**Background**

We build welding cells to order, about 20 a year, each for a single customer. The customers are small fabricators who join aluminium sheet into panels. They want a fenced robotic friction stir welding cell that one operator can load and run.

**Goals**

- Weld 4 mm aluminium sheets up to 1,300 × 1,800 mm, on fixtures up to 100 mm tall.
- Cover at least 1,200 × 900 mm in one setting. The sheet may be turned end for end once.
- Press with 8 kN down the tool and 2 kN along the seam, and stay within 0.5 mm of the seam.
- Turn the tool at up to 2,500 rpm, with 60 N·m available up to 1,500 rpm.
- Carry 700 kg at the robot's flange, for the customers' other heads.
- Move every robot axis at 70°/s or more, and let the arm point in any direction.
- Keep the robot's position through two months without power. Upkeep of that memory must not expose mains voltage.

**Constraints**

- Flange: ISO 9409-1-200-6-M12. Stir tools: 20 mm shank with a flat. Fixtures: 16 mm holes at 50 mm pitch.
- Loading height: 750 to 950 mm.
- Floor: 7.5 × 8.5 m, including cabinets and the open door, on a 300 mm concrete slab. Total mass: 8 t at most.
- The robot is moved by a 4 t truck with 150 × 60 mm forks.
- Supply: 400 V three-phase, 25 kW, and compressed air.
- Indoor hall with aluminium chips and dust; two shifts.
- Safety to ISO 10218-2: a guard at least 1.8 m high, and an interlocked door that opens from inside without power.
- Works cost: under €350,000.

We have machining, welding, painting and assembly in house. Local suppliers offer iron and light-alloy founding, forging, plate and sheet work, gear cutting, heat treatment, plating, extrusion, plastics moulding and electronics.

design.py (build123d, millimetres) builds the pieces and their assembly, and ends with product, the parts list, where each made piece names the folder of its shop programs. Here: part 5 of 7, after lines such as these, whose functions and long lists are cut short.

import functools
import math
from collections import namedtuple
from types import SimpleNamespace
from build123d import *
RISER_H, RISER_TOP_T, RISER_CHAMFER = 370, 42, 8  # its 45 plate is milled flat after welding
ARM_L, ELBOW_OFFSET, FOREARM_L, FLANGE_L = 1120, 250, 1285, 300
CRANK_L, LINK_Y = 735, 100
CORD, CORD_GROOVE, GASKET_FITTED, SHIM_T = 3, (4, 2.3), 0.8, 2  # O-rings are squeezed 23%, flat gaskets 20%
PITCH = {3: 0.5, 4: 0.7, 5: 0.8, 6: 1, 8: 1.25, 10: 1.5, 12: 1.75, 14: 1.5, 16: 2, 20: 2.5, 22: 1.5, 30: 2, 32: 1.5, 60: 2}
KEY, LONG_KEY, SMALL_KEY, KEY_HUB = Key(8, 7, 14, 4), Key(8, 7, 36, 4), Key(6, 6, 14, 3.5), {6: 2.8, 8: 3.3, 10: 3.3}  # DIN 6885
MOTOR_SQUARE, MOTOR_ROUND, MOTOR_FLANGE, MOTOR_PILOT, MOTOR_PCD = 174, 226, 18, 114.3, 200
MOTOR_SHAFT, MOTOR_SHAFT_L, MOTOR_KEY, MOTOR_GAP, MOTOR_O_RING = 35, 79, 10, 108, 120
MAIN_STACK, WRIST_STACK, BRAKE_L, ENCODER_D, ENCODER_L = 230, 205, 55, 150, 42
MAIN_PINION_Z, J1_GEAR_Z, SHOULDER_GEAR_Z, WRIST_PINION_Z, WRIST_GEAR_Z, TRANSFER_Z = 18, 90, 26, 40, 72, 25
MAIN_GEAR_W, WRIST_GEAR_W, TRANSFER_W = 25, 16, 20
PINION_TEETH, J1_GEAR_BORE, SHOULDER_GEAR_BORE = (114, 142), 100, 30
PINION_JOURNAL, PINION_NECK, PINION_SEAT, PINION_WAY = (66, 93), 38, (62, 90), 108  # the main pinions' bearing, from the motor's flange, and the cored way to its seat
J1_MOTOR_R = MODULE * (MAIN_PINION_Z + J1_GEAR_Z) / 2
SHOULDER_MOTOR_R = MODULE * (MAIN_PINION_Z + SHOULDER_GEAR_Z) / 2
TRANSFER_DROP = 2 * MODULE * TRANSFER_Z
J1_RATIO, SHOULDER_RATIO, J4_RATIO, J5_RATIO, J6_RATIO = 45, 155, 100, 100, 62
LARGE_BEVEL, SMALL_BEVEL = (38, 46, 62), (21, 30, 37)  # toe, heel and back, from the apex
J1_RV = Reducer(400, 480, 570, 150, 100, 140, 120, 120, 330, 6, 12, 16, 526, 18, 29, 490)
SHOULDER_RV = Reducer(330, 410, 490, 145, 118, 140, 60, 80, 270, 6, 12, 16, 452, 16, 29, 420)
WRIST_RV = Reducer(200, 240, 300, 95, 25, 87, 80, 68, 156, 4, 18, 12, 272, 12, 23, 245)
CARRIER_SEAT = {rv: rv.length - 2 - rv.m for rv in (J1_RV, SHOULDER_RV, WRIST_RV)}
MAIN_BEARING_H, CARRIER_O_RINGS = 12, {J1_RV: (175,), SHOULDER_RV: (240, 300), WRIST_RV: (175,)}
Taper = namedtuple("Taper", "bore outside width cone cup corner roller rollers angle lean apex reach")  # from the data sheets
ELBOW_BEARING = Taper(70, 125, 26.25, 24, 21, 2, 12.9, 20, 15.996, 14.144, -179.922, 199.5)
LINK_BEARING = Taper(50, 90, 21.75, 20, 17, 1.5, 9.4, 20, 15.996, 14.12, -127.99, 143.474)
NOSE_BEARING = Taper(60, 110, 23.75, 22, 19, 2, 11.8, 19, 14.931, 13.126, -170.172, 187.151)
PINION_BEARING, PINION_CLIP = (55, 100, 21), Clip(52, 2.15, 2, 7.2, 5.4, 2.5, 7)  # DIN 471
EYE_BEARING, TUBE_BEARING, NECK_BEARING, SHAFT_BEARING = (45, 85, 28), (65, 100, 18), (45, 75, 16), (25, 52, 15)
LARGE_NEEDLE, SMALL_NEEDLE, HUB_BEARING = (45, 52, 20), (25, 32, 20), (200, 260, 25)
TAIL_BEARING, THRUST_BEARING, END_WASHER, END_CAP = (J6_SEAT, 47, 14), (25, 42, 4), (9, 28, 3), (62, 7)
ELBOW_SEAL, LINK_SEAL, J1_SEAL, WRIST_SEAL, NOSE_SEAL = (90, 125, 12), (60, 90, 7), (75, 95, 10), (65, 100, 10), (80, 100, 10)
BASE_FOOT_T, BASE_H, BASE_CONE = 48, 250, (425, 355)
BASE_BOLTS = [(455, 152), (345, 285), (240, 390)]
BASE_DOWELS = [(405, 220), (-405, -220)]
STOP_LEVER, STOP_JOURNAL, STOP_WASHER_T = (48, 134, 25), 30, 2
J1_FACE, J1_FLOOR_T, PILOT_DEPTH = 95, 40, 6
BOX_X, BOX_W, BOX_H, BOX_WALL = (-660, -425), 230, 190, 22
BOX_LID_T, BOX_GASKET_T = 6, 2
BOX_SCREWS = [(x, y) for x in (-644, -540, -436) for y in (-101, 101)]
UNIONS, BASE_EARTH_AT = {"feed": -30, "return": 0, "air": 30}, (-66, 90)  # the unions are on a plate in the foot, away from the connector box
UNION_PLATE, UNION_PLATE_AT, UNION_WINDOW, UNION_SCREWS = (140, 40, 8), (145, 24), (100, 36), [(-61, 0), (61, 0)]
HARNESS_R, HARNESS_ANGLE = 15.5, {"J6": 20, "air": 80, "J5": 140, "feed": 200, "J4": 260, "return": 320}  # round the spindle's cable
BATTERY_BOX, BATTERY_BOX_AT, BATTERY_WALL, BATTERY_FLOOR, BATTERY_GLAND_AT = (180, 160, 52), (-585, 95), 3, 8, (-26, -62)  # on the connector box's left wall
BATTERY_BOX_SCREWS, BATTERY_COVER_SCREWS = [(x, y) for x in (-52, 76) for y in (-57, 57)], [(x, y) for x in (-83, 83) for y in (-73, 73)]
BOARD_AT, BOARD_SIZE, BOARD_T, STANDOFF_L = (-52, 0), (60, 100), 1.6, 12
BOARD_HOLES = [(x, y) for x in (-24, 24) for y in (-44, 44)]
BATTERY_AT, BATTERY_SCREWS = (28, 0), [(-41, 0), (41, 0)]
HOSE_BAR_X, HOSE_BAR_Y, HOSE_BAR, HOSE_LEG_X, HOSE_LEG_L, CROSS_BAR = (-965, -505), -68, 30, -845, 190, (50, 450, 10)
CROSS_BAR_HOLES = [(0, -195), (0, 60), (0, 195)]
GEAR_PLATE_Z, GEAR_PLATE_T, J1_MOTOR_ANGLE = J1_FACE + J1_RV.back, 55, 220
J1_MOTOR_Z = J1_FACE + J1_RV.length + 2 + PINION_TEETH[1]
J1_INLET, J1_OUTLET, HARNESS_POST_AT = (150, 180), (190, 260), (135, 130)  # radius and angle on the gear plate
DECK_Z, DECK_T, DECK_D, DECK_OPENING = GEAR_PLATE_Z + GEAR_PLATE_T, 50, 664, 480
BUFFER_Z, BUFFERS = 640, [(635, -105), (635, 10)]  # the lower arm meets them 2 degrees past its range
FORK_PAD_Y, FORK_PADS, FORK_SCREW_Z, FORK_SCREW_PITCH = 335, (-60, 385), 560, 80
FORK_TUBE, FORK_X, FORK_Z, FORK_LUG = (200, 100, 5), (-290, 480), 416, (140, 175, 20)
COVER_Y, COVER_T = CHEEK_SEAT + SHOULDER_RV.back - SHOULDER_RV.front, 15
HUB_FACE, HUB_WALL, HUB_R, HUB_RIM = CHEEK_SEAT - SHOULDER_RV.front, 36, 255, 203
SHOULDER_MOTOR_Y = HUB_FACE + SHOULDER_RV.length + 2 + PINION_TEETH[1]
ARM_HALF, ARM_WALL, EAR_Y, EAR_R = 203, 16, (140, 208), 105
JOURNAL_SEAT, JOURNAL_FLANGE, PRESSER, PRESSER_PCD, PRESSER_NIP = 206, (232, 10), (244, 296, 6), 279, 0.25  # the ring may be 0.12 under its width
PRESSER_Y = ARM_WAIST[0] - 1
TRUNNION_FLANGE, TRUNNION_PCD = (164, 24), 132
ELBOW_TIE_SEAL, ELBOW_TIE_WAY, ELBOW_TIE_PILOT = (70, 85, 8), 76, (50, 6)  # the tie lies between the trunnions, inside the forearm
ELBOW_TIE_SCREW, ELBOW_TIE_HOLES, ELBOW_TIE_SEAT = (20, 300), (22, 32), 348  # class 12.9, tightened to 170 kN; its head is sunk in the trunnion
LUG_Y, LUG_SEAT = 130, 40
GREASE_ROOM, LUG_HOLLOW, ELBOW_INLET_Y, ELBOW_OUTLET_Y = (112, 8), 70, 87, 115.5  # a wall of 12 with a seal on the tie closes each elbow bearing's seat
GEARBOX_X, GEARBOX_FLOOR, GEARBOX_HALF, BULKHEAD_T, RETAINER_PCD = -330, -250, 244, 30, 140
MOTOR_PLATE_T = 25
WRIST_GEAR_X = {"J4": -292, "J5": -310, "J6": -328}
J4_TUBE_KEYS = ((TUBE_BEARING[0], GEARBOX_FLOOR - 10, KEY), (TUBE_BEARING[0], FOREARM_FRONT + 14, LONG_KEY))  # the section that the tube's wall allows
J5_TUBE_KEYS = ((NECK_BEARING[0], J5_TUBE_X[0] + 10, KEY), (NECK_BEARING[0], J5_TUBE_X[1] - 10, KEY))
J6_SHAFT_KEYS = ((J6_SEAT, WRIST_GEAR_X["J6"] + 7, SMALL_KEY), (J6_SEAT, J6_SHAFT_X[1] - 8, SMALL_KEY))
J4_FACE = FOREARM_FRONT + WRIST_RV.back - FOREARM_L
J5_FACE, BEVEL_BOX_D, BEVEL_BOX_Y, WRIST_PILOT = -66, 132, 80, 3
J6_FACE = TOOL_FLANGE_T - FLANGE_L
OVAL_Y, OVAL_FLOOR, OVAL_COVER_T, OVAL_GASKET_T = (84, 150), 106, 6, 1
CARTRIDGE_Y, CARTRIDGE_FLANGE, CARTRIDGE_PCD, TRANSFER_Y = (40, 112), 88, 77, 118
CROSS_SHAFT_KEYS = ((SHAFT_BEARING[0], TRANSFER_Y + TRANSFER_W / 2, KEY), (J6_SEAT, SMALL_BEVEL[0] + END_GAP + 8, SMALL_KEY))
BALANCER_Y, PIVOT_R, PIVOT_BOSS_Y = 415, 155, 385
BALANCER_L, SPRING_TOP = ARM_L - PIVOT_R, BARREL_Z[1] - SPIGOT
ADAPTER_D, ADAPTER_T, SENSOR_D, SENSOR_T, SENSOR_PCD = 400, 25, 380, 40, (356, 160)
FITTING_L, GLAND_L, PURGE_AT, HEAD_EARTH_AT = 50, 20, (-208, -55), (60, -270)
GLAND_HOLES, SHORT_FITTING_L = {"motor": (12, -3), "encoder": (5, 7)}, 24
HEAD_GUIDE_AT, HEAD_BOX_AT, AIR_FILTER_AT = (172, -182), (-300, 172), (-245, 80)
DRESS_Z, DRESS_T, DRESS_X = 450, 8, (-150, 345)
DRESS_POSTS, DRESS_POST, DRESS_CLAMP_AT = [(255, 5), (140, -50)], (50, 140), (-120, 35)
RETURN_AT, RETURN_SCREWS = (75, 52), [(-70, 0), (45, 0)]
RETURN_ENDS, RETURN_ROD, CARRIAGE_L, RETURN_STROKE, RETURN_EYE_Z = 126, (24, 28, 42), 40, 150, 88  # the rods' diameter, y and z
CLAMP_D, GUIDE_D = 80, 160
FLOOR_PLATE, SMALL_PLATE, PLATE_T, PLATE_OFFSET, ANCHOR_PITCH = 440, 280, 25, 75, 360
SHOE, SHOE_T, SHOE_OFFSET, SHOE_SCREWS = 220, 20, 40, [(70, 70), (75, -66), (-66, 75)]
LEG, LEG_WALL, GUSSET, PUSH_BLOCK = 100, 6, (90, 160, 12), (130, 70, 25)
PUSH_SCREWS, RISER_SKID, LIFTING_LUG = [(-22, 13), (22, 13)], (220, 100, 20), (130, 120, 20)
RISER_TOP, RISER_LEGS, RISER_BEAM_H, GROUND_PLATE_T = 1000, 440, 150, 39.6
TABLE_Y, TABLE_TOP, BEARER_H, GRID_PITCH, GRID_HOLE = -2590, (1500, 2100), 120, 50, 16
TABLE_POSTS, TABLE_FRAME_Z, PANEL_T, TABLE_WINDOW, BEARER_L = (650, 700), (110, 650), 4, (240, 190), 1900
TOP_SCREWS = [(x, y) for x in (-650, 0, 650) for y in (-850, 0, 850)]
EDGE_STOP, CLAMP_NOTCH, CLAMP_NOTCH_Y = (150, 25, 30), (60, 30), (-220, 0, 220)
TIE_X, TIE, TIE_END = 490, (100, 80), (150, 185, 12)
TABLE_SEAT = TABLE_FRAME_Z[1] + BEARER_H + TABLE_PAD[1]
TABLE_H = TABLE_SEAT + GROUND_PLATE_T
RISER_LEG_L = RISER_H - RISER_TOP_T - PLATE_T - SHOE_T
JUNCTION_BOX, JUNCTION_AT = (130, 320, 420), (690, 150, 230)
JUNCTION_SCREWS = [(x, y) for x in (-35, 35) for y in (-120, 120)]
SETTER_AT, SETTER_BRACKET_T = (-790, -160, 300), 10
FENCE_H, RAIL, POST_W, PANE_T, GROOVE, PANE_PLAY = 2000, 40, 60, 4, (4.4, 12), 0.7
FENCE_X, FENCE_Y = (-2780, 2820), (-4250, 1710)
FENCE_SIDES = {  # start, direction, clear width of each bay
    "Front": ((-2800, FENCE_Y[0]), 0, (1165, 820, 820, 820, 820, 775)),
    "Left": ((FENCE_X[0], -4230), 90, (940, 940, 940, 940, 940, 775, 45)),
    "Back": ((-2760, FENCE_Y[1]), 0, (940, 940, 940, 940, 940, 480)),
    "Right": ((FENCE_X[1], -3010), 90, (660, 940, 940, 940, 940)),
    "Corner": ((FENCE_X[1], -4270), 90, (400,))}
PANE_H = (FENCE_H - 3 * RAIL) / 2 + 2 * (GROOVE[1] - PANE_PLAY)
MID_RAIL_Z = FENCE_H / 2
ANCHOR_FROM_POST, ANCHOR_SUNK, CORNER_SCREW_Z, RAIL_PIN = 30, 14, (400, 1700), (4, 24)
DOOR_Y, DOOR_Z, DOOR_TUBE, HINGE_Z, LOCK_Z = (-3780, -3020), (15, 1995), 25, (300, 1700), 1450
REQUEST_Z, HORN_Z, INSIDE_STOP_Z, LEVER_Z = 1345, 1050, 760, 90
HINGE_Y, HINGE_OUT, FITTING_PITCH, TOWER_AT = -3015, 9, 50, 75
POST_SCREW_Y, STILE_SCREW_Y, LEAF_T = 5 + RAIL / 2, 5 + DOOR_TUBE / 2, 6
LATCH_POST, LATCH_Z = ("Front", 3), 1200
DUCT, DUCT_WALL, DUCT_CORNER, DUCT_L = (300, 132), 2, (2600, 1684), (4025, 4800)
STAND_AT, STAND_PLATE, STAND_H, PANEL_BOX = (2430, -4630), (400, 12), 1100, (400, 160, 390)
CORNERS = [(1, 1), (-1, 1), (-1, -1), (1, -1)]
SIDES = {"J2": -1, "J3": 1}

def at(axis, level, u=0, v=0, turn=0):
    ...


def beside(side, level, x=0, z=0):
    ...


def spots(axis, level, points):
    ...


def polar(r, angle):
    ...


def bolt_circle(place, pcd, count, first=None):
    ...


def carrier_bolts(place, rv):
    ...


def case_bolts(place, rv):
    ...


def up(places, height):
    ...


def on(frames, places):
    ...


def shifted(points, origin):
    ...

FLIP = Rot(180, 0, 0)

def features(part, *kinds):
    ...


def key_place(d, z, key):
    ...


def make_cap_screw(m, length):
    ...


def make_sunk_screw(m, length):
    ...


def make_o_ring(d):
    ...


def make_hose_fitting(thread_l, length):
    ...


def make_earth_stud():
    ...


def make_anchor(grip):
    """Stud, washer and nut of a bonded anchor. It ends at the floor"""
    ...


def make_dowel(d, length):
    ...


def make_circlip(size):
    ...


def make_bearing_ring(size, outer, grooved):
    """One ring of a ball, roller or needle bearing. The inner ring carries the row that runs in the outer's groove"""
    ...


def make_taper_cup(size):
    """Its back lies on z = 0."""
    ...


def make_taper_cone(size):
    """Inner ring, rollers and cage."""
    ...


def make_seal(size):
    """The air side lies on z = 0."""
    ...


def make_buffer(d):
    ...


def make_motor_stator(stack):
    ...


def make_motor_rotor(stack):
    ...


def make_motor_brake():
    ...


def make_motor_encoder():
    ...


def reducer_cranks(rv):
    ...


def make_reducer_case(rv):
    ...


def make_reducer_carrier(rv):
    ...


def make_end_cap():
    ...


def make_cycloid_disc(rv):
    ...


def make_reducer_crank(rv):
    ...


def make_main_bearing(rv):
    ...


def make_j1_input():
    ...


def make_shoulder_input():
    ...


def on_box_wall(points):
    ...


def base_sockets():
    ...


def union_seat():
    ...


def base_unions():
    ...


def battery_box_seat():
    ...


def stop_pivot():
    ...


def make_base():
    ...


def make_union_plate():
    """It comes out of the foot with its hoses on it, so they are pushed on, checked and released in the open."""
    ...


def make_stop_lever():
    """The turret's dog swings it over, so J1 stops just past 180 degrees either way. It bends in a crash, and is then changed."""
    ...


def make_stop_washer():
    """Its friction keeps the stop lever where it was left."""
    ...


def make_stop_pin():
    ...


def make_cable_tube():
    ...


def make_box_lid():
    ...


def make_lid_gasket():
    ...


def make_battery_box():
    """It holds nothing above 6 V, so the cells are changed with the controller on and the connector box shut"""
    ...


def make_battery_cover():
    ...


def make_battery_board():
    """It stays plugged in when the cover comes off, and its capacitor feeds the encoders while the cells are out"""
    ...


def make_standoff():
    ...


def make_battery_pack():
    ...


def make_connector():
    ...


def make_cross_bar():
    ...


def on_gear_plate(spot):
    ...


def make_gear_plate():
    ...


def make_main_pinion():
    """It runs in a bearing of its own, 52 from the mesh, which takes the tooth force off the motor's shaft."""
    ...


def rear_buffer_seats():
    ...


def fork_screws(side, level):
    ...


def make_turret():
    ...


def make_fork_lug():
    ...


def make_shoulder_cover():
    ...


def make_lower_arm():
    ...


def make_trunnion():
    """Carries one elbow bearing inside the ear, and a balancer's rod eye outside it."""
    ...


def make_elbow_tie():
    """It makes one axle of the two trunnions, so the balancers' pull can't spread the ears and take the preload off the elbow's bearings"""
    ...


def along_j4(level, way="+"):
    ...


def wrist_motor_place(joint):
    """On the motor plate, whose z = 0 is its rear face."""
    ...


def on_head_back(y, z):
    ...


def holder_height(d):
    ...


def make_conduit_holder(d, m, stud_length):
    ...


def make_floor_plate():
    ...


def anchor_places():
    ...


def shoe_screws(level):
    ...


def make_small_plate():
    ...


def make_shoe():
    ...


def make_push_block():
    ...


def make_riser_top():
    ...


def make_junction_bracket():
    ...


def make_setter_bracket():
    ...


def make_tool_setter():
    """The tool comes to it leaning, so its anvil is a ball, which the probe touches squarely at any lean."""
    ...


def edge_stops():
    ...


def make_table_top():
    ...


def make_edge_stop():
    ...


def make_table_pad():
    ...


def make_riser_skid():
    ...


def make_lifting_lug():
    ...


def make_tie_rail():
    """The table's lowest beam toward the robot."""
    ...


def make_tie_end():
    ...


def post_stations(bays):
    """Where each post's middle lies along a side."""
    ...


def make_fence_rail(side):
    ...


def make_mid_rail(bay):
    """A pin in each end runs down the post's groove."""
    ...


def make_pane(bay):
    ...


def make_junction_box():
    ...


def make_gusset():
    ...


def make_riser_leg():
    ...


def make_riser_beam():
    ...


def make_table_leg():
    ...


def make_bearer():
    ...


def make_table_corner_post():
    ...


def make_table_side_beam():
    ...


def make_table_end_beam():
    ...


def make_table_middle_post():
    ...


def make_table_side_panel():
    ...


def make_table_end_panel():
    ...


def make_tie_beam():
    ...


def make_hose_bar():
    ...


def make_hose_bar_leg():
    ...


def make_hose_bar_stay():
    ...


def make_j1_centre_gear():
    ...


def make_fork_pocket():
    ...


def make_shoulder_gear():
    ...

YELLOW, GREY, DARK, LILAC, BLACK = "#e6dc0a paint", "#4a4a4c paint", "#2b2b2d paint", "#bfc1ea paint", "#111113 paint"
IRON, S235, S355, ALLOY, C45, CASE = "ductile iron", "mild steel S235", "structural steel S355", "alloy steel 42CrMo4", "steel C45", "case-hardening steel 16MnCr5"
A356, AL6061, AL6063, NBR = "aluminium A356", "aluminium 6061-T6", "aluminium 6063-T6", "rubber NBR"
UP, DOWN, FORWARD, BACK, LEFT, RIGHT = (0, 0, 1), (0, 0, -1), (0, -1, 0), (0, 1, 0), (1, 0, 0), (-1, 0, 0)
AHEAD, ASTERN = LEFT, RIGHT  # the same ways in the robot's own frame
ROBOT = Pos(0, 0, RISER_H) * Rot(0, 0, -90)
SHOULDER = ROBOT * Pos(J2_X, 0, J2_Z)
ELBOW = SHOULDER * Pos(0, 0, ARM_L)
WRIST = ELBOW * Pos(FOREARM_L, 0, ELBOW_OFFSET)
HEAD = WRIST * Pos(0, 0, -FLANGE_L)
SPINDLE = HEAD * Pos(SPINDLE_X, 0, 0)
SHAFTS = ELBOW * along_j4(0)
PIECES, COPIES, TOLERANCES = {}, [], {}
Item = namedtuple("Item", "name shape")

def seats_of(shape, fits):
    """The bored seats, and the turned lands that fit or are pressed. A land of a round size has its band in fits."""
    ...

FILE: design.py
def made(name, shape, material, finish="steel", fits=None, length=None):
    """A length that sets a bearing is a point on its datum face, a point on its other face, and its band either way."""
    PIECES[name] = {"folder": name.lower().replace(" ", "_"), "material": material, "finish": finish}
    if features(shape, "thread") or name in ("Balancer eye", "Tool holder"):
        PIECES[name]["threads"] = threads_of(shape)
    if seats := seats_of(shape, fits or {}):
        TOLERANCES[name] = {"general": "ISO 2768-mK", "features": seats}
    if length:
        datum, face, band = length
        TOLERANCES[name] |= {"datums": [datum], "features": [*seats, {"at": face, "place": band}]}
    return Item(name, shape)


def bought(name, shape, what=None, finish="steel", grams=None, material="steel"):
    PIECES[name] = {"bought": what, "finish": finish, "material": material} if what else {"bought": features(shape, "standard")[0].name, "finish": "blackened steel"}
    if grams:
        PIECES[name]["grams"] = grams
    if what and not what.startswith("ISO") and threads_of(shape):
        PIECES[name]["threads"] = threads_of(shape)
    return Item(name, shape)


def screw(name, m, length):
    return bought(name, make_cap_screw(m, length))


def o_ring(name, d):
    item = bought(name, make_o_ring(d))
    PIECES[name] |= {"finish": "black rubber", "material": NBR}
    return item


def point(place, z=0):
    return [round(v, 3) for v in (place * Pos(0, 0, z)).position]


def axis(place, local=(0, 0, 1)):
    return [round(v, 6) + 0 for v in (place * Pos(*local)).position - place.position]


def threads_of(shape):
    spans = [(False, f.d, PITCH[f.d], place, 0, -f.depth) for f in features(shape, "tap") for place in f.places]
    spans += [(f.male, f.m, f.pitch, Location(), f.start, f.end) for f in features(shape, "thread")]
    return [{"male": male, "d": m, "pitch": pitch, "from": point(place, start), "to": point(place, end)} for male, m, pitch, place, start, end in spans]


def fit(item, sites, places=Location()):
    """Copies of a piece at places in each site; a site is (body, frame) or (body, frame, tag)."""
    copies, box = [], item.shape.bounding_box(optimal=False)
    for body, frame, *tag in sites if isinstance(sites, list) else [sites]:
        for place in on(frame, places):
            corners = [(place * Pos(x, y, z)).position for x in (box.min.X, box.max.X) for y in (box.min.Y, box.max.Y) for z in (box.min.Z, box.max.Z)]
            number = sum(copy.piece == item.name for copy in COPIES) + 1
            COPIES.append(SimpleNamespace(name=f"{item.name}-{number}", piece=item.name, body=body, place=place, tag=tag[0] if tag else None,
                                          box=[(min(values), max(values)) for values in zip(*corners)]))
            copies.append(place * item.shape)
    return copies


def of(*pieces, tag=None):
    return [copy for copy in COPIES if copy.piece.split(",")[0] in pieces and tag in (None, copy.tag)]


def one(name, tag=None):
    return of(name, tag=tag)[0].name


def joined(first, second, how, gap=0.3):
    """A join between each two copies of one body that meet."""
    pairs = {tuple(sorted((a.name, b.name))) for a in of(*first.split(", ")) for b in of(*second.split(", "))
             if a is not b and a.body == b.body and (shared := sorted(min(p[1], q[1]) - max(p[0], q[0]) for p, q in zip(a.box, b.box)))[0] > -gap and shared[1] > 1}
    return [[*pair, how] for pair in sorted(pairs)]


def pressed(first, second):
    return joined(first, second, "press", -3)


def put(copies, way=None, travel=0, path=None):
    step = {"put": [copies] if isinstance(copies, str) else [copy.name for copy in copies]}
    return [step | ({"path": path} if path else {"from": list(way), "travel": travel} if way else {})]


def each(copies, local, travel):
    """One step for each copy, along a direction of its own."""
    return [step for copy in copies for step in put([copy], axis(copy.place, local), travel)]


def singly(copies, way, travel):
    return [step for copy in copies for step in put([copy], way, travel)]


def driven(copies, travel, local=UP):
    """One step for all fasteners that go in the same way."""
    ways = {}
    for copy in copies:
        ways.setdefault(tuple(axis(copy.place, local)), []).append(copy)
    return [step for way, same in ways.items() for step in put(same, way, travel)]


def fanned(copies, lift, centre, reach):
    """Screws round a centre that come in from the side, then go down their holes."""
    outward = [(copy.place.position - centre.position).project_to_plane(Plane((0, 0, 0), z_dir=axis(copy.place))).normalized() for copy in copies]
    return [step for copy, way in zip(copies, outward) for step in put([copy], path=[[lift * v for v in axis(copy.place)], [round(reach * v) for v in way]])]


def group(name, steps, way, travel):
    return [{"group": name, "steps": steps}] + put("@" + name, way, travel)


def hinge(name, base, moves, place, limits=None, local=UP, **more):
    return {"name": name, "type": "hinge", "on": base, "moves": moves, "at": point(place), "axis": axis(place, local), **({"range": limits} if limits else {}), **more}


def cable(d, *runs, finish="black rubber"):
    """Runs of (body, frame, points); each point heads midway between the ways from and to its neighbours unless it has a direction of its own."""
    stations = [(body, (frame * Pos(*p[:3])).position, axis(frame, p[3]) if len(p) > 3 else None) for body, frame, points in runs for p in points]
    through = []
    for k, (body, here, way) in enumerate(stations):
        before, after = stations[max(k - 1, 0)][1], stations[min(k + 1, len(stations) - 1)][1]
        heading = sum(((b - a).normalized() for a, b in ((before, here), (here, after)) if a != b), Vector()).normalized()
        through.append([body, [round(v, 1) for v in here], way or [round(v, 3) for v in heading]])
    return {"d": d, "finish": finish, "through": through}


def strand(name, body, frame, points, r=HARNESS_R):
    """A cable's or hose's own run in the round harness that goes through these points."""
    u, v = polar(r, HARNESS_ANGLE[name]) if name in HARNESS_ANGLE else (0, 0)
    planes = [Plane(p[:3], Vector(0, 1, 0).cross(Vector(p[3])), p[3]) for p in points]
    return body, frame, [(*plane.from_local_coords((u, v)), tuple(plane.z_dir)) for plane in planes]


def through_holder(seat, d):
    return *point(seat, holder_height(d)), axis(seat, AHEAD)


if __name__ == "__main__":
    cell, base, turret = ("cell", Location()), ("cell", ROBOT), ("turret", ROBOT)
    lower_arm, crank, forearm = ("lower arm", SHOULDER), ("crank", SHOULDER), ("forearm", ELBOW)
    wrist, yoke, head = ("wrist", WRIST), ("yoke", WRIST), ("head", HEAD)
    spindle_case, spindle = ("head", SPINDLE), ("spindle", SPINDLE)

    # Reducers, which their maker builds to order: size, place, the body of the case and that of the carrier
    reducers = {"J1": (J1_RV, ROBOT * at("+Z", J1_FACE), "turret", "cell"),
                "J2": (SHOULDER_RV, SHOULDER * beside(-1, HUB_FACE), "turret", "lower arm"),
                "J3": (SHOULDER_RV, SHOULDER * beside(1, HUB_FACE), "turret", "crank"),
                "J4": (WRIST_RV, WRIST * at("-X", J4_FACE), "forearm", "wrist"),
                "J5": (WRIST_RV, WRIST * at("-Y", J5_FACE), "yoke", "wrist"),
                "J6": (WRIST_RV, WRIST * at("+Z", J6_FACE), "yoke", "head")}
    cases = {rv: [(body, place, joint) for joint, (size, place, body, _) in reducers.items() if size is rv] for rv in CARRIER_SEAT}
    carriers = {rv: [(body, place, joint) for joint, (size, place, _, body) in reducers.items() if size is rv] for rv in CARRIER_SEAT}
    reducer_names = {J1_RV: f"hollow cycloidal reducer with main bearings and seal, {J1_RATIO} to 1, 10000 N m",
                     SHOULDER_RV: f"cycloidal reducer with main bearings and seal, {SHOULDER_RATIO} to 1, 10000 N m",
                     WRIST_RV: f"hollow cycloidal reducer with main bearings and seal, {J4_RATIO} to 1 ({J6_RATIO} to 1 at J6), 3400 N m"}

    def reducer_part(name, make, rv, finish="ground steel"):
        return bought(name, make(rv), reducer_names[rv], finish)

    def levels(rv, *shares):
        return [Pos(0, 0, share * rv.length) for share in shares]

    in_groove = Pos(0, 0, CORD / 2 - CORD_GROOVE[1])
    gear_plate = ROBOT * at("+Z", GEAR_PLATE_Z, turn=J1_MOTOR_ANGLE)
    covers = [("turret", SHOULDER * beside(side, COVER_Y), joint) for joint, side in SIDES.items()]
    j1_input = ("J1 input", reducers["J1"][1] * Rot(0, 0, J1_MOTOR_ANGLE), "J1")
    shoulder_inputs = [(joint + " input", reducers[joint][1], joint) for joint in SIDES]
    motor_plate = ELBOW * along_j4(GEARBOX_X - MOTOR_PLATE_T)

    # Motors: the body that carries each, its place, and the turn of its rotor that puts the teeth in mesh
    motors = {"J1": ("turret", gear_plate * at("-Z", J1_MOTOR_Z - GEAR_PLATE_Z, J1_MOTOR_R), 180 / MAIN_PINION_Z),
              **{joint: ("turret", SHOULDER * beside(side, SHOULDER_MOTOR_Y, -SHOULDER_MOTOR_R) * FLIP * Rot(0, 0, 90), 90 + 180 / MAIN_PINION_Z) for joint, side in SIDES.items()},
              **{joint: ("forearm", motor_plate * wrist_motor_place(joint) * Rot(0, 0, turn), 45 + 180 / WRIST_PINION_Z) for joint, turn in (("J4", 0), ("J5", 90), ("J6", 0))}}
    main_motors, wrist_motors = ([(*motors[joint][:2], joint) for joint in joints] for joints in (("J1", "J2", "J3"), ("J4", "J5", "J6")))
    main_rotors, wrist_rotors = ([(joint + " rotor", place * Rot(0, 0, motors[joint][2]), joint) for _, place, joint in sites] for sites in (main_motors, wrist_motors))
    main_servo = "AC servo motor 400 V 9 kW, 53 N m, 3000 rpm, with 24 V spring brake 90 N m and absolute encoder (0.2 mA on backup at rest)"
    wrist_servo = "AC servo motor 400 V 4.5 kW, 22 N m, 3000 rpm, with 24 V spring brake 35 N m and absolute encoder (0.2 mA on backup at rest)"

    # Linkage and balancers
    link_pivots = {"crank": SHOULDER * at("+Y", LINK_Y, -CRANK_L), "forearm": ELBOW * at("+Y", LINK_Y, -CRANK_L)}
    pins = [(body, place, body) for body, place in link_pivots.items()]
    link_eyes = [("link", place, body) for body, place in link_pivots.items()]
    both_ways = [Location(), FLIP]
    elbow_sides = [beside(side, 0) for side in SIDES.values()]
    balancers = {joint: SHOULDER * Pos(0, side * BALANCER_Y, PIVOT_R) * Rot(0, 0, 90 - 90 * side) for joint, side in SIDES.items()}
    barrels, rods = ([(f"{joint} side {part}", place, joint) for joint, place in balancers.items()] for part in ("barrel", "rod"))
    eyes = barrels + [(body, place * Pos(0, 0, BALANCER_L) * Rot(0, 180, 0), joint) for body, place, joint in rods]
    eye_pins = [(body, place * Pos(0, 0, z), joint) for body, z in (("turret", 0), ("lower arm", BALANCER_L)) for joint, place in balancers.items()]

    # Wrist
    cross_axes = {"upper": WRIST * at("+Y", 0), "lower": WRIST * at("+Y", 0, 0, -TRANSFER_DROP)}
    cartridges = [("yoke", place, tag) for tag, place in cross_axes.items()]
    cross_shafts = [(tag + " cross shaft", place * Rot(0, 0, 90), tag) for tag, place in cross_axes.items()]
    idler = WRIST * at("+Y", 0, 0, -TRANSFER_DROP / 2, 90)
    apex = Pos(0, 0, FOREARM_L) * FLIP
    large_bevels, small_bevels = (f"lapped spiral bevel gearbox set 1 to 1, {2 * size[1]} mm pitch diameter" for size in (LARGE_BEVEL, SMALL_BEVEL))
    oval_face = OVAL_Y[1] + GASKET_FITTED * OVAL_GASKET_T + OVAL_COVER_T
    shaft_ends = [("J6 shaft", SHAFTS * apex * at("-Z", SMALL_BEVEL[0]), "shaft"), ("J5 input", WRIST * at("+Y", -LARGE_BEVEL[0]), "J5"), ("J6 input", WRIST * at("+Z", -TRANSFER_DROP - SMALL_BEVEL[0]), "J6"),
                  *((body, place * end, tag + word) for body, place, tag in cross_shafts for word, end in (("", at("-Z", SMALL_BEVEL[0])), (" gear", at("+Z", TRANSFER_Y + TRANSFER_W))))]
    thrust_seats = [("J6 shaft", SHAFTS * apex * Pos(0, 0, SMALL_BEVEL[2]), "front"), ("J6 shaft", SHAFTS * Pos(0, 0, WRIST_GEAR_X["J6"] + WRIST_GEAR_W), "rear")]
    keyed = [("J4 tube", SHAFTS, "J4", J4_TUBE_KEYS), ("J5 tube", SHAFTS, "J5", J5_TUBE_KEYS), ("J6 shaft", SHAFTS, "J6", J6_SHAFT_KEYS), *((*site, CROSS_SHAFT_KEYS) for site in cross_shafts)]
    keys = {size: [(body, frame * key_place(*seat), f"{tag} {end}") for body, frame, tag, seats in keyed for end, seat in zip(("rear", "front"), seats) if size in seat] for size in (KEY, LONG_KEY, SMALL_KEY)}
    bearings = {ELBOW_BEARING: "taper roller bearing 30214, {}", LINK_BEARING: "taper roller bearing 30210, {}", NOSE_BEARING: "taper roller bearing 30212, {}",
                EYE_BEARING: "sealed spherical roller bearing BS2-2209-2RS, {}", TUBE_BEARING: "ball bearing 6013 2RS C3, {}", NECK_BEARING: "ball bearing 6009 2RS C3, {}",
                SHAFT_BEARING: "BEARING 6205", TAIL_BEARING: "BEARING 6204", LARGE_NEEDLE: "needle bearing HK4520, {}", SMALL_NEEDLE: "needle bearing HK2520, {}",
                HUB_BEARING: "sealed crossed roller bearing RB20025, {}", PINION_BEARING: "ball bearing 6211 2RS, {}"}

    def ring(name, size):
        outer = "outer" in name
        shape = (make_taper_cup if outer else make_taper_cone)(size) if isinstance(size, Taper) else make_bearing_ring(size, outer, size[1] > SHAFT_BEARING[1])
        return bought(name, shape, bearings[size].format("{} x {} x {}".format(*size)), "ground steel", material="bearing steel 100Cr6")

    def between_shaft_bearings(r):
        """Collar and shoulders differ by 0.04 at most, within the two bearings' end play of 0.15."""
        return [r, 0, CARTRIDGE_Y[0] + SHAFT_BEARING[2]], [r, 0, CARTRIDGE_Y[1] - SHAFT_BEARING[2]], 0.02

    hub_seat_depth = [HUB_BEARING[1] / 2 + 4, PRESSER_Y - PRESSER_NIP, 0], [HUB_BEARING[1] / 2 - 3, PRESSER_Y - HUB_BEARING[2], 0], 0.08

    def seal(name, size, rubber="NBR"):
        return bought(name, make_seal(size), "rotary shaft seal {} x {} x {}, type A, {}".format(*size, rubber.lower()), "black rubber", material="rubber " + rubber)

    def conduit_holder(name, d, m, stud_length):
        return bought(name, make_conduit_holder(d, m, stud_length), f"split conduit holder {d} with steel stud M{m} x {stud_length}", "#8d8fa3 plastic", material="PA6")

    def hose_fitting(name, kind, thread_l, length):
        return bought(name, make_hose_fitting(thread_l, length), f"push-in {kind} for 8 mm hose, M14 x 1.5, sealing thread", "nickel", material="brass")

    # Base fittings and dress pack
    lid = ("cell", ROBOT * Pos(0, 0, BOX_H + GASKET_FITTED * BOX_GASKET_T))
    battery_box = ("cell", ROBOT * battery_box_seat())
    board = Pos(*BOARD_AT, BATTERY_FLOOR + STANDOFF_L)
    cross_bar = Pos(HOSE_BAR_X[0] + CROSS_BAR[0] / 2, HOSE_BAR_Y - 50, BOX_LID_T + HOSE_BAR)
    shelf = ("forearm", ELBOW * Pos(0, 0, DRESS_Z))
    guide_post, box_post = (("forearm", shelf[1] * Pos(*spot), tag) for spot, tag in zip(DRESS_POSTS, ("guide", "box")))
    harness_post = at("+Z", GEAR_PLATE_Z, turn=J1_MOTOR_ANGLE) * on_gear_plate(HARNESS_POST_AT)
    post_top = Pos(0, 0, DRESS_POST[1])
    head_guide = at("-Z", -ADAPTER_T, *HEAD_GUIDE_AT, 160)
    return_slide = "conduit return slide 300, with a clamping carriage on two rods"
    return_rods = [shelf[1] * Pos(*RETURN_AT) * at("+X", 0, side * RETURN_ROD[1], RETURN_ROD[2]) for side in (-1, 1)]

    # Feet, riser and table
    table = Pos(0, TABLE_Y)
    (post_x, post_y), (frame_low, frame_high) = TABLE_POSTS, TABLE_FRAME_Z
    riser_feet = [("cell", Rot(0, 0, 90 * k) * Pos(RISER_LEGS, RISER_LEGS), "riser") for k in range(4)]
    corner_feet = [("cell", table * Pos(sx * (post_x + LEG), sy * (post_y + LEG / 4)) * Rot(0, 0, 90 * k), "table") for k, (sx, sy) in enumerate(CORNERS)]
    middle_feet = [("cell", table * Rot(0, 0, 90 * k) * Pos(TABLE_POSTS[k % 2] + LEG, 0), "table") for k in range(4)]
    shoe_top = PLATE_T + SHOE_T
    push_blocks = [Pos(SHOE_OFFSET, SHOE_OFFSET) * Rot(0, 0, 90 * k) * at("+X", SHOE / 2 + 12, 0, PLATE_T) for k in range(2)]
    tie_end = TABLE_Y + post_y + LEG / 2
    tie_ends = [("cell", Pos(side * TIE_X, tie_end) * at("+Y", 0, turn=180), side) for side in (-1, 1)]
    panel_z = (frame_low + frame_high) / 2

    # Fence
    sides = {side: Pos(*start) * Rot(0, 0, angle) for side, (start, angle, _) in FENCE_SIDES.items()}
    fence_corners = [place for z in CORNER_SCREW_Z for place in (at("-Y", FENCE_Y[0] - RAIL / 2, FENCE_X[0], z), at("-X", FENCE_X[0] - RAIL / 2, FENCE_Y[1], z),
                                                                 *(at("+X", FENCE_X[1] + RAIL / 2, y, z) for y in FENCE_Y))]
    posts, bays = {"Fence post": [], "End post": [], "Hinge post": [], "Lock post": [], "Latch post": []}, {}
    for side, (_, _, widths) in FENCE_SIDES.items():
        for k, station in enumerate(post_stations(widths)):
            last = k == len(widths)
            kind = {("Right", 0): "Hinge post", ("Corner", 1): "Lock post", LATCH_POST: "Latch post"}.get((side, k), "End post" if last or not k else "Fence post")
            posts[kind].append(("cell", sides[side] * at("+Z", RAIL, station, 0, 180 * last), side))
            if not last:
                bays.setdefault(widths[k], []).append(("cell", sides[side] * Pos(station + (POST_W if k else RAIL) / 2, 0), side))

    def long_rails(side):
        return fit(made(side + " rail", make_fence_rail(side), AL6063, BLACK), ("cell", sides[side], side), [at("+X", 0, 0, RAIL / 2, 90), at("+X", 0, 0, FENCE_H - RAIL / 2, -90)])

    def mid_rails(bay):
        return fit(made(f"Mid rail {bay}", make_mid_rail(bay), AL6063, BLACK), bays[bay], at("+X", 0, 0, MID_RAIL_Z, 90))

    def rail_pins():
        return [(body, place * at(way + "X", x, 0, MID_RAIL_Z) * Pos(0, 0, 2 - GROOVE[1]), side)
                for bay in sorted(bays, reverse=True) for body, place, side in bays[bay] for way, x in (("+", 0), ("-", bay))]

    def panes(bay):
        seats = (RAIL - GROOVE[1], MID_RAIL_Z + RAIL / 2 - GROOVE[1])
        return fit(made(f"Pane {bay}", make_pane(bay), "PC", "clear #d9b3d1 plastic"), bays[bay], [at("-Y", PANE_T / 2, bay / 2, z + PANE_PLAY + PANE_H / 2) for z in seats])

    fence_face = FENCE_X[1] + RAIL / 2
    door_x = fence_face - DOOR_TUBE / 2
    door = ("door", Location())
    door_pane = at("-X", door_x - DOOR_TUBE / 2, sum(DOOR_Y) / 2, sum(DOOR_Z) / 2, 90)
    hinges = [Pos(fence_face, HINGE_Y, z) for z in HINGE_Z]
    lock = Pos(fence_face, DOOR_Y[0] - 5, LOCK_Z)
    latch = posts["Latch post"][0][1] * at("+Z", LATCH_Z - RAIL, 0, -RAIL / 2, -90)
    request = Pos(fence_face, DOOR_Y[0] - 5 - POST_SCREW_Y, REQUEST_Z)
    inside_stop = Pos(fence_face - RAIL, DOOR_Y[0] - 5, INSIDE_STOP_Z) * Rot(0, 0, 180)
    horn = inside_stop * Pos(0, POST_SCREW_Y, HORN_Z - INSIDE_STOP_Z)
    ducts = [at("-Y", DUCT_CORNER[1], DUCT_CORNER[0] - DUCT[0] / 2), at("-X", DUCT_CORNER[0] - DUCT[0] - 4, DUCT_CORNER[1] - DUCT[0] / 2, 0, 180)]
    duct_lid = Pos(0, DUCT[1] + DUCT_WALL) * Rot(0, 0, 180)
    stand = ("cell", Pos(*STAND_AT))

    assembly = Compound(children=[
        *fit(made("Floor plate", make_floor_plate(), S235, LILAC), riser_feet + corner_feet),  # Floor plate
        *fit(made("Small floor plate", make_small_plate(), S235, LILAC), middle_feet),  # Small floor plate
        *fit(bought("Floor anchor", make_anchor(PLATE_T), "bonded anchor M20 x 260 with filling washer and nut", "blackened steel"), riser_feet + corner_feet, anchor_places()),  # Floor anchor
        *fit(made("Push block", make_push_block(), S235, LILAC), riser_feet + corner_feet, push_blocks),  # Push block
        *fit(screw("Push screw", 12, 40), riser_feet + corner_feet, on(push_blocks, spots("+Z", 28, PUSH_SCREWS))),  # Push screw
        *fit(made("Shoe", make_shoe(), S235, LILAC), riser_feet + corner_feet + middle_feet, Pos(0, 0, PLATE_T)),  # Shoe
        *fit(screw("Shoe screw", 16, 40), riser_feet + corner_feet + middle_feet, shoe_screws(shoe_top)),  # Shoe screw
        *fit(made("Gusset", make_gusset(), S235, LILAC), riser_feet + corner_feet + middle_feet, [Rot(0, 0, 90 * k) * at("-Y", GUSSET[2] / 2, LEG / 2, shoe_top) for k in range(2)]),  # Gusset
        *fit(made("Riser leg", make_riser_leg(), S235, LILAC), riser_feet, Pos(0, 0, shoe_top)),  # Riser leg
        *fit(made("Riser beam", make_riser_beam(), S235, LILAC), cell,
             [Rot(0, 0, 90 * k) * at("+X", LEG / 2 - RISER_LEGS, RISER_LEGS, shoe_top + RISER_LEG_L - RISER_BEAM_H / 2) for k in range(4)]),  # Riser beam
        *fit(made("Riser skid", make_riser_skid(), S235, LILAC), cell, spots("-Z", shoe_top + RISER_LEG_L - RISER_BEAM_H, [(0, -RISER_LEGS), (0, RISER_LEGS)])),  # Riser skid
        *fit(made("Riser top", make_riser_top(), S235, LILAC), cell, Pos(0, 0, RISER_H - RISER_TOP_T)),  # Riser top
        *fit(made("Junction bracket", make_junction_bracket(), S235, LILAC), cell, Pos(*JUNCTION_AT) * Pos(0, 0, -10)),  # Junction bracket
        *fit(bought("Junction box", make_junction_box(), "steel terminal enclosure 320 x 420 x 130 with cable gland, IP66", "#9b9d9b paint", 9000), cell, Pos(*JUNCTION_AT)),  # Junction box
        *fit(screw("Enclosure screw, thread lock", 8, 25), [("cell", Pos(*JUNCTION_AT), "junction")], spots("-Z", -10, JUNCTION_SCREWS)),  # Enclosure screw, thread lock
        *fit(made("Setter bracket", make_setter_bracket(), S235, LILAC), cell, Pos(0, 0, SETTER_AT[2] - 10)),  # Setter bracket
        *fit(bought("Tool setter", make_tool_setter(), "tool length setter 24 V with a ball anvil that trips from any side, stud M10", "#c4c4c4 paint", 3500), cell, Pos(*SETTER_AT)),  # Tool setter
        *fit(made("Table leg", make_table_leg(), S235, LILAC), corner_feet + middle_feet, Pos(0, 0, shoe_top)),  # Table leg
        *fit(made("Table corner post", make_table_corner_post(), S235, LILAC), ("cell", table), [Pos(sx * post_x, sy * post_y, frame_low) for sx, sy in CORNERS]),  # Table corner post
        *fit(made("Table side beam", make_table_side_beam(), S235, LILAC), [("cell", table * Pos(0, 0, frame_low + LEG / 2), "low"), ("cell", table * Pos(0, 0, frame_high - LEG / 2), "high")],
             [at("+Y", LEG / 2 - post_y, side * post_x) for side in (-1, 1)]),  # Table side beam
        *fit(made("Table end beam", make_table_end_beam(), S235, LILAC),
             [("cell", table * at("+X", LEG / 2 - post_x, y, z), tag) for y, z, tag in ((-post_y, frame_low + LEG / 2, "low"), (-post_y, frame_high - LEG / 2, "high"), (post_y, frame_high - LEG / 2, "high"))]),  # Table end beam
        *fit(made("Table tie rail", make_tie_rail(), S235, LILAC), ("cell", table, "low"), at("+X", LEG / 2 - post_x, post_y, frame_low + LEG / 2)),  # Table tie rail
        *fit(made("Table middle post", make_table_middle_post(), S235, LILAC), ("cell", table),
             [Rot(0, 0, 90 * k) * Pos(TABLE_POSTS[k % 2], 0, frame_low + LEG) for k in range(4)]),  # Table middle post
        *fit(made("Table side panel", make_table_side_panel(), S235, LILAC), ("cell", table),
             [Rot(0, 0, turn) * at("+X", post_x + 28, side * post_y / 2, panel_z) for turn in (0, 180) for side in (-1, 1)]),  # Table side panel
        *fit(made("Table end panel", make_table_end_panel(), S235, LILAC), ("cell", table),
             [Rot(0, 0, turn) * at("+X", post_y + 28, side * post_x / 2, panel_z) for turn in (90, 270) for side in (-1, 1)]),  # Table end panel
        *fit(made("Table bearer", make_bearer(), S235, LILAC), ("cell", table), [at("-Y", BEARER_L / 2, x, frame_high + BEARER_H / 2) for x in (-post_x, 0, post_x)]),  # Table bearer
        *fit(made("Table pad", make_table_pad(), S235, LILAC), ("cell", table), spots("+Z", frame_high + BEARER_H, TOP_SCREWS)),  # Table pad
        *fit(made("Lifting lug", make_lifting_lug(), S235, LILAC), ("cell", table),
             [at("+X", side * post_x - LIFTING_LUG[2] / 2, post_y + LEG / 2, frame_low + LEG + LIFTING_LUG[1] / 2) for side in (-1, 1)]),  # Lifting lug
        *fit(made("Table top", make_table_top(), S355, "#f2ee1e paint"), ("cell", table), Pos(0, 0, TABLE_SEAT)),  # Table top
        *fit(bought("Table top screw", make_sunk_screw(12, 55)), ("cell", table), spots("+Z", TABLE_H, TOP_SCREWS)),  # Table top screw
        *fit(made("Edge stop", make_edge_stop(), S235, "blackened steel"), ("cell", table * Pos(0, 0, TABLE_SEAT)), edge_stops()),  # Edge stop
        *fit(screw("Edge stop screw", 10, 40), ("cell", table * Pos(0, 0, TABLE_SEAT)), up(edge_stops(), EDGE_STOP[1])),  # Edge stop screw
        *fit(made("Tie beam", make_tie_beam(), S235, LILAC), tie_ends, Pos(0, PLATE_T + TIE[1] / 2, TIE_END[2])),  # Tie beam
        *fit(made("Tie end plate", make_tie_end(), S235, LILAC), tie_ends),  # Tie end plate
        *fit(screw("Tie screw", 10, 25), tie_ends, spots("+Z", TIE_END[2], [(x, frame_low + LEG / 2) for x in (-45, 45)])),  # Tie screw

        *fit(made("Base", make_base(), IRON, GREY), base),  # Base
        *fit(screw("Base screw", 20, 80), base, spots("+Z", BASE_FOOT_T, [(x * sx, y * sy) for x, y in BASE_BOLTS for sx, sy in CORNERS])),  # Base screw
        *fit(bought("Base dowel", make_dowel(20, 60)), base, spots("+Z", -32, BASE_DOWELS)),  # Base dowel
        *fit(made("J1 stop lever", make_stop_lever(), S355, GREY), ("J1 stop", ROBOT * stop_pivot()), Pos(0, 0, GASKET_FITTED * STOP_WASHER_T)),  # J1 stop lever
        *fit(made("J1 stop washer", make_stop_washer(), NBR, "black rubber"), base, stop_pivot()),  # J1 stop washer
        *fit(made("J1 stop pin", make_stop_pin(), ALLOY, "blackened steel"), base, stop_pivot()),  # J1 stop pin
        *fit(made("Cable tube", make_cable_tube(), C45, fits={J1_SEAL[0]: "h9"}), base),  # Cable tube
        *fit(made("Lid gasket", make_lid_gasket(), NBR, "black rubber"), base, Pos(0, 0, BOX_H)),  # Lid gasket
        *fit(made("Connector box lid", make_box_lid(), S235, GREY), lid),  # Connector box lid
        *fit(screw("Lid screw", 6, 16), lid, spots("+Z", BOX_LID_T, BOX_SCREWS)),  # Lid screw
        *fit(bought("Base connector", make_connector(), "keyed circular socket M40 with its plug, each with a coding of its own, 630 V 75 A and signal contacts, thread M32 x 1.5", "nickel", 600),
             base, list(base_sockets().values())),  # Base connector
        *fit(made("Union plate", make_union_plate(), S235, GREY), base, union_seat()),  # Union plate
        *fit(screw("Union plate screw", 6, 20), base, on(union_seat(), spots("+Z", UNION_PLATE[2], UNION_SCREWS))),  # Union plate screw
        *fit(hose_fitting("Bulkhead union", "bulkhead union", 26, SHORT_FITTING_L), base, list(base_unions().values())),  # Bulkhead union
        *fit(bought("Earth stud", make_earth_stud(), "earth stud M8 with toothed washer, cable lug and nut", "nickel", material="brass"),
             [("cell", ROBOT * on_box_wall([BASE_EARTH_AT])[0], "base"), ("head", HEAD * on_head_back(*HEAD_EARTH_AT), "head")]),  # Earth stud
        *fit(bought("Battery box", make_battery_box(), "aluminium enclosure 180 x 160 x 55 with mounting plate and cable gland, IP66", GREY, 750, "aluminium"), battery_box),  # Battery box
        *fit(screw("Battery box screw, thread lock", 6, 16), battery_box, spots("+Z", BATTERY_WALL, BATTERY_BOX_SCREWS)),  # Battery box screw, thread lock
        *fit(bought("Battery box cover", make_battery_cover(), "cover with gasket of the aluminium enclosure 180 x 160 x 55", GREY, 240, "aluminium"), battery_box, Pos(0, 0, BATTERY_BOX[2])),  # Battery box cover
        *fit(screw("Battery cover screw", 4, 12), battery_box, spots("+Z", BATTERY_BOX[2] + BATTERY_WALL, BATTERY_COVER_SCREWS)),  # Battery cover screw
        *fit(bought("Board standoff", make_standoff(), "hexagon standoff M3 x 12, male-female, brass", "brass", material="brass"),
             battery_box, spots("+Z", BATTERY_FLOOR, shifted(BOARD_HOLES, BOARD_AT))),  # Board standoff
        *fit(made("Battery board", make_battery_board(), "FR4", "green plastic"), battery_box, board),  # Battery board
        *fit(screw("Board screw", 3, 6), battery_box, on(board, spots("+Z", BOARD_T, BOARD_HOLES))),  # Board screw
        *fit(bought("Encoder battery pack", make_battery_pack(), "holder with four D cells, 6 V 15 Ah, with plug", "black plastic", 620, "ABS"), battery_box, Pos(*BATTERY_AT, BATTERY_FLOOR)),  # Encoder battery pack
        *fit(screw("Battery screw", 3, 8), battery_box, spots("+Z", BATTERY_FLOOR + 3, shifted(BATTERY_SCREWS, BATTERY_AT))),  # Battery screw
        *fit(made("Hose bar", make_hose_bar(), S235, "#c9cad6 paint"), lid, at("+X", HOSE_BAR_X[0], HOSE_BAR_Y, BOX_LID_T + HOSE_BAR / 2)),  # Hose bar
        *fit(made("Hose bar leg", make_hose_bar_leg(), S235, "#c9cad6 paint"), lid, at("-Z", BOX_LID_T, HOSE_LEG_X, HOSE_BAR_Y)),  # Hose bar leg
        *fit(made("Hose bar stay", make_hose_bar_stay(), S235, "#c9cad6 paint"), lid, at("+X", HOSE_LEG_X + HOSE_BAR / 2, HOSE_BAR_Y, BOX_LID_T - HOSE_LEG_L + HOSE_BAR / 2)),  # Hose bar stay
        *fit(made("Hose cross bar", make_cross_bar(), S235, "#c9cad6 paint"), lid, cross_bar),  # Hose cross bar
        *fit(conduit_holder("Conduit clamp", CLAMP_D, 8, 8), (*lid, "base"), on(cross_bar, spots("+Z", CROSS_BAR[2], CROSS_BAR_HOLES))),  # Conduit clamp

        *fit(reducer_part("J1 reducer case", make_reducer_case, J1_RV, BLACK), cases[J1_RV]),  # J1 reducer case
        *fit(reducer_part("J1 main bearing", make_main_bearing, J1_RV), cases[J1_RV], levels(J1_RV, 0.12, 0.62)),  # J1 main bearing
        *fit(reducer_part("J1 reducer carrier", make_reducer_carrier, J1_RV), carriers[J1_RV]),  # J1 reducer carrier
        *fit(reducer_part("J1 cycloid disc", make_cycloid_disc, J1_RV), carriers[J1_RV], levels(J1_RV, 0.29, 0.47)),  # J1 cycloid disc
        *fit(reducer_part("J1 reducer crank", make_reducer_crank, J1_RV), carriers[J1_RV], reducer_cranks(J1_RV)),  # J1 reducer crank
        *fit(bought("J1 input sleeve", make_j1_input(), reducer_names[J1_RV]), j1_input),  # J1 input sleeve
        *fit(made("J1 centre gear", make_j1_centre_gear(), CASE, fits={J1_GEAR_BORE: "JS6"}), j1_input, Pos(0, 0, J1_RV.length + 3)),  # J1 centre gear
        *fit(screw("J1 carrier screw, thread lock", 16, 65), base, carrier_bolts(at("-Z", J1_FACE - J1_FLOOR_T), J1_RV)),  # J1 carrier screw, thread lock
        *fit(screw("J1 case screw", 16, 130), turret, case_bolts(at("-Z", J1_FACE + J1_RV.front), J1_RV)),  # J1 case screw
        *fit(o_ring("J1 case O-ring", J1_RV.o_ring), cases[J1_RV], Pos(0, 0, J1_RV.back) * in_groove),  # J1 case O-ring
        *fit(o_ring("J1 carrier O-ring", *CARRIER_O_RINGS[J1_RV]), carriers[J1_RV], FLIP * in_groove),  # J1 carrier O-ring
        *fit(made("J1 gear plate", make_gear_plate(), IRON, DARK), ("turret", gear_plate)),  # J1 gear plate
        *fit(seal("J1 tube seal", J1_SEAL), ("turret", gear_plate), at("-Z", 42 + J1_SEAL[2])),  # J1 tube seal
        *fit(bought("Turret dowel", make_dowel(16, 40)), turret, bolt_circle(at("+Z", DECK_Z - 24), J1_RV.case_pcd, 2, 0)),  # Turret dowel
        *fit(made("Turret", make_turret(), IRON, YELLOW), turret),  # Turret
        *fit(bought("J2 buffer", make_buffer(75), "rubber stop buffer 75 x 25, stud M12", "black rubber", 300, "rubber"), turret, spots("+Z", BUFFER_Z, BUFFERS)),  # J2 buffer
        *fit(bought("Rear buffer", make_buffer(50), "rubber stop buffer 50 x 25, stud M12", "black rubber", 140, "rubber"), turret, rear_buffer_seats()),  # Rear buffer
        *fit(made("Fork pocket", make_fork_pocket(), S235, DARK),
             [("turret", ROBOT * at("+X", FORK_X[0], side * (FORK_PAD_Y + FORK_LUG[2] + FORK_TUBE[0] / 2), FORK_Z + FORK_TUBE[1] / 2), joint) for joint, side in SIDES.items()]),  # Fork pocket
        *fit(made("Fork pocket lug", make_fork_lug(), S235, DARK),
             [("turret", ROBOT * beside(side, FORK_PAD_Y, x, FORK_Z) * Rot(0, 0, 90 + 90 * side), joint) for joint, side in SIDES.items() for x in FORK_PADS]),  # Fork pocket lug
        *fit(screw("Fork pocket screw", 16, 45), turret, [place for side in SIDES.values() for place in fork_screws(side, FORK_PAD_Y + FORK_LUG[2])]),  # Fork pocket screw

        *fit(reducer_part("Shoulder reducer case", make_reducer_case, SHOULDER_RV, BLACK), cases[SHOULDER_RV]),  # Shoulder reducer case
        *fit(reducer_part("Shoulder main bearing", make_main_bearing, SHOULDER_RV), cases[SHOULDER_RV], levels(SHOULDER_RV, 0.12, 0.62)),  # Shoulder main bearing
        *fit(reducer_part("Shoulder reducer carrier", make_reducer_carrier, SHOULDER_RV), carriers[SHOULDER_RV]),  # Shoulder reducer carrier
        *fit(reducer_part("Shoulder cycloid disc", make_cycloid_disc, SHOULDER_RV), carriers[SHOULDER_RV], levels(SHOULDER_RV, 0.29, 0.47)),  # Shoulder cycloid disc
        *fit(reducer_part("Shoulder reducer crank", make_reducer_crank, SHOULDER_RV), carriers[SHOULDER_RV], reducer_cranks(SHOULDER_RV)),  # Shoulder reducer crank
        *fit(bought("Shoulder input shaft", make_shoulder_input(), reducer_names[SHOULDER_RV]), shoulder_inputs),  # Shoulder input shaft
        *fit(made("Shoulder gear", make_shoulder_gear(), CASE, fits={SHOULDER_GEAR_BORE: "JS6"}), shoulder_inputs, Pos(0, 0, SHOULDER_RV.length + 3)),  # Shoulder gear
        *fit(screw("Shoulder carrier screw, thread lock", 16, 160), carriers[SHOULDER_RV], carrier_bolts(Pos(0, 0, CARRIER_SEAT[SHOULDER_RV]), SHOULDER_RV)),  # Shoulder carrier screw, thread lock
        *fit(o_ring("Shoulder case O-ring", SHOULDER_RV.o_ring), cases[SHOULDER_RV], Pos(0, 0, SHOULDER_RV.back) * in_groove),  # Shoulder case O-ring
        *fit(o_ring("Shoulder inner O-ring", CARRIER_O_RINGS[SHOULDER_RV][0]), carriers[SHOULDER_RV], FLIP * in_groove),  # Shoulder inner O-ring
        *fit(o_ring("Shoulder outer O-ring", CARRIER_O_RINGS[SHOULDER_RV][1]), carriers[SHOULDER_RV], FLIP * in_groove),  # Shoulder outer O-ring
        *fit(bought("Shoulder end cap", make_end_cap(), "rubber-coated sealing cap VK 62 x 7", "black rubber", material=NBR), carriers[SHOULDER_RV], Pos(0, 0, 1)),  # Shoulder end cap
        *fit(made("Shoulder cover", make_shoulder_cover(), IRON, YELLOW), covers),  # Shoulder cover
        *fit(screw("Shoulder case screw", 16, 60), covers, case_bolts(Pos(0, 0, COVER_T), SHOULDER_RV)),  # Shoulder case screw
        *fit(bought("Main motor stator", make_motor_stator(MAIN_STACK), main_servo, BLACK, 27000), main_motors),  # Main motor stator
        *fit(bought("Main motor rotor", make_motor_rotor(MAIN_STACK), main_servo, grams=11000), main_rotors),  # Main motor rotor
        *fit(bought("Main motor brake", make_motor_brake(), main_servo, BLACK, 7000), main_motors, Pos(0, 0, -MAIN_STACK)),  # Main motor brake
        *fit(bought("Main motor encoder", make_motor_encoder(), main_servo, "#c4141c plastic", 600, "PA6-GF30"), main_motors, Pos(0, 0, -MAIN_STACK - BRAKE_L)),  # Main motor encoder
        *fit(made("Main pinion", make_main_pinion(), CASE, fits={MOTOR_SHAFT: "JS6"}), main_rotors),  # Main pinion
        *fit(ring("Pinion bearing inner ring", PINION_BEARING), main_rotors, Pos(0, 0, PINION_JOURNAL[0])),  # Pinion bearing inner ring
        *fit(ring("Pinion bearing outer ring", PINION_BEARING), main_motors, Pos(0, 0, PINION_JOURNAL[0])),  # Pinion bearing outer ring
        *fit(bought("Pinion circlip", make_circlip(PINION_CLIP), "shaft circlip DIN 471 55 x 2, groove 52 x 2.15", "blackened steel", material="spring steel"),
             main_rotors, Pos(0, 0, PINION_JOURNAL[0] + PINION_BEARING[2])),  # Pinion circlip
        *fit(screw("Pinion screw, thread lock", 8, 70), main_rotors, Pos(0, 0, PINION_TEETH[1] - 9)),  # Pinion screw, thread lock
        *fit(o_ring("Motor O-ring", MOTOR_O_RING), main_motors + wrist_motors, in_groove),  # Motor O-ring
        *fit(screw("Motor screw, thread lock", 12, 40), main_motors + wrist_motors, bolt_circle(at("-Z", -MOTOR_FLANGE), MOTOR_PCD, 4)),  # Motor screw, thread lock

        *fit(made("Lower arm", make_lower_arm(), IRON, YELLOW, length=hub_seat_depth), lower_arm),  # Lower arm
        *fit(made("Elbow trunnion", make_trunnion(), ALLOY, "blackened steel"), ("lower arm", ELBOW), elbow_sides),  # Elbow trunnion
        *fit(screw("Trunnion screw, thread lock", 16, 60), ("lower arm", ELBOW), on(elbow_sides, bolt_circle(Pos(0, 0, EAR_Y[1] + TRUNNION_FLANGE[1]), TRUNNION_PCD, 6))),  # Trunnion screw, thread lock
        *fit(made("Elbow tie", make_elbow_tie(), ALLOY, "blackened steel", {ELBOW_TIE_SEAL[0]: "h9", ELBOW_TIE_PILOT[0]: "H8"}), ("lower arm", ELBOW), at("+Y", 0)),  # Elbow tie
        *fit(screw("Elbow tie screw, thread lock", *ELBOW_TIE_SCREW), ("lower arm", ELBOW), up(elbow_sides, ELBOW_TIE_SEAT)),  # Elbow tie screw, thread lock
        *fit(seal("Elbow tie seal", ELBOW_TIE_SEAL), forearm, up(elbow_sides, LUG_Y - LUG_SEAT - GREASE_ROOM[1] - ELBOW_TIE_SEAL[2])),  # Elbow tie seal
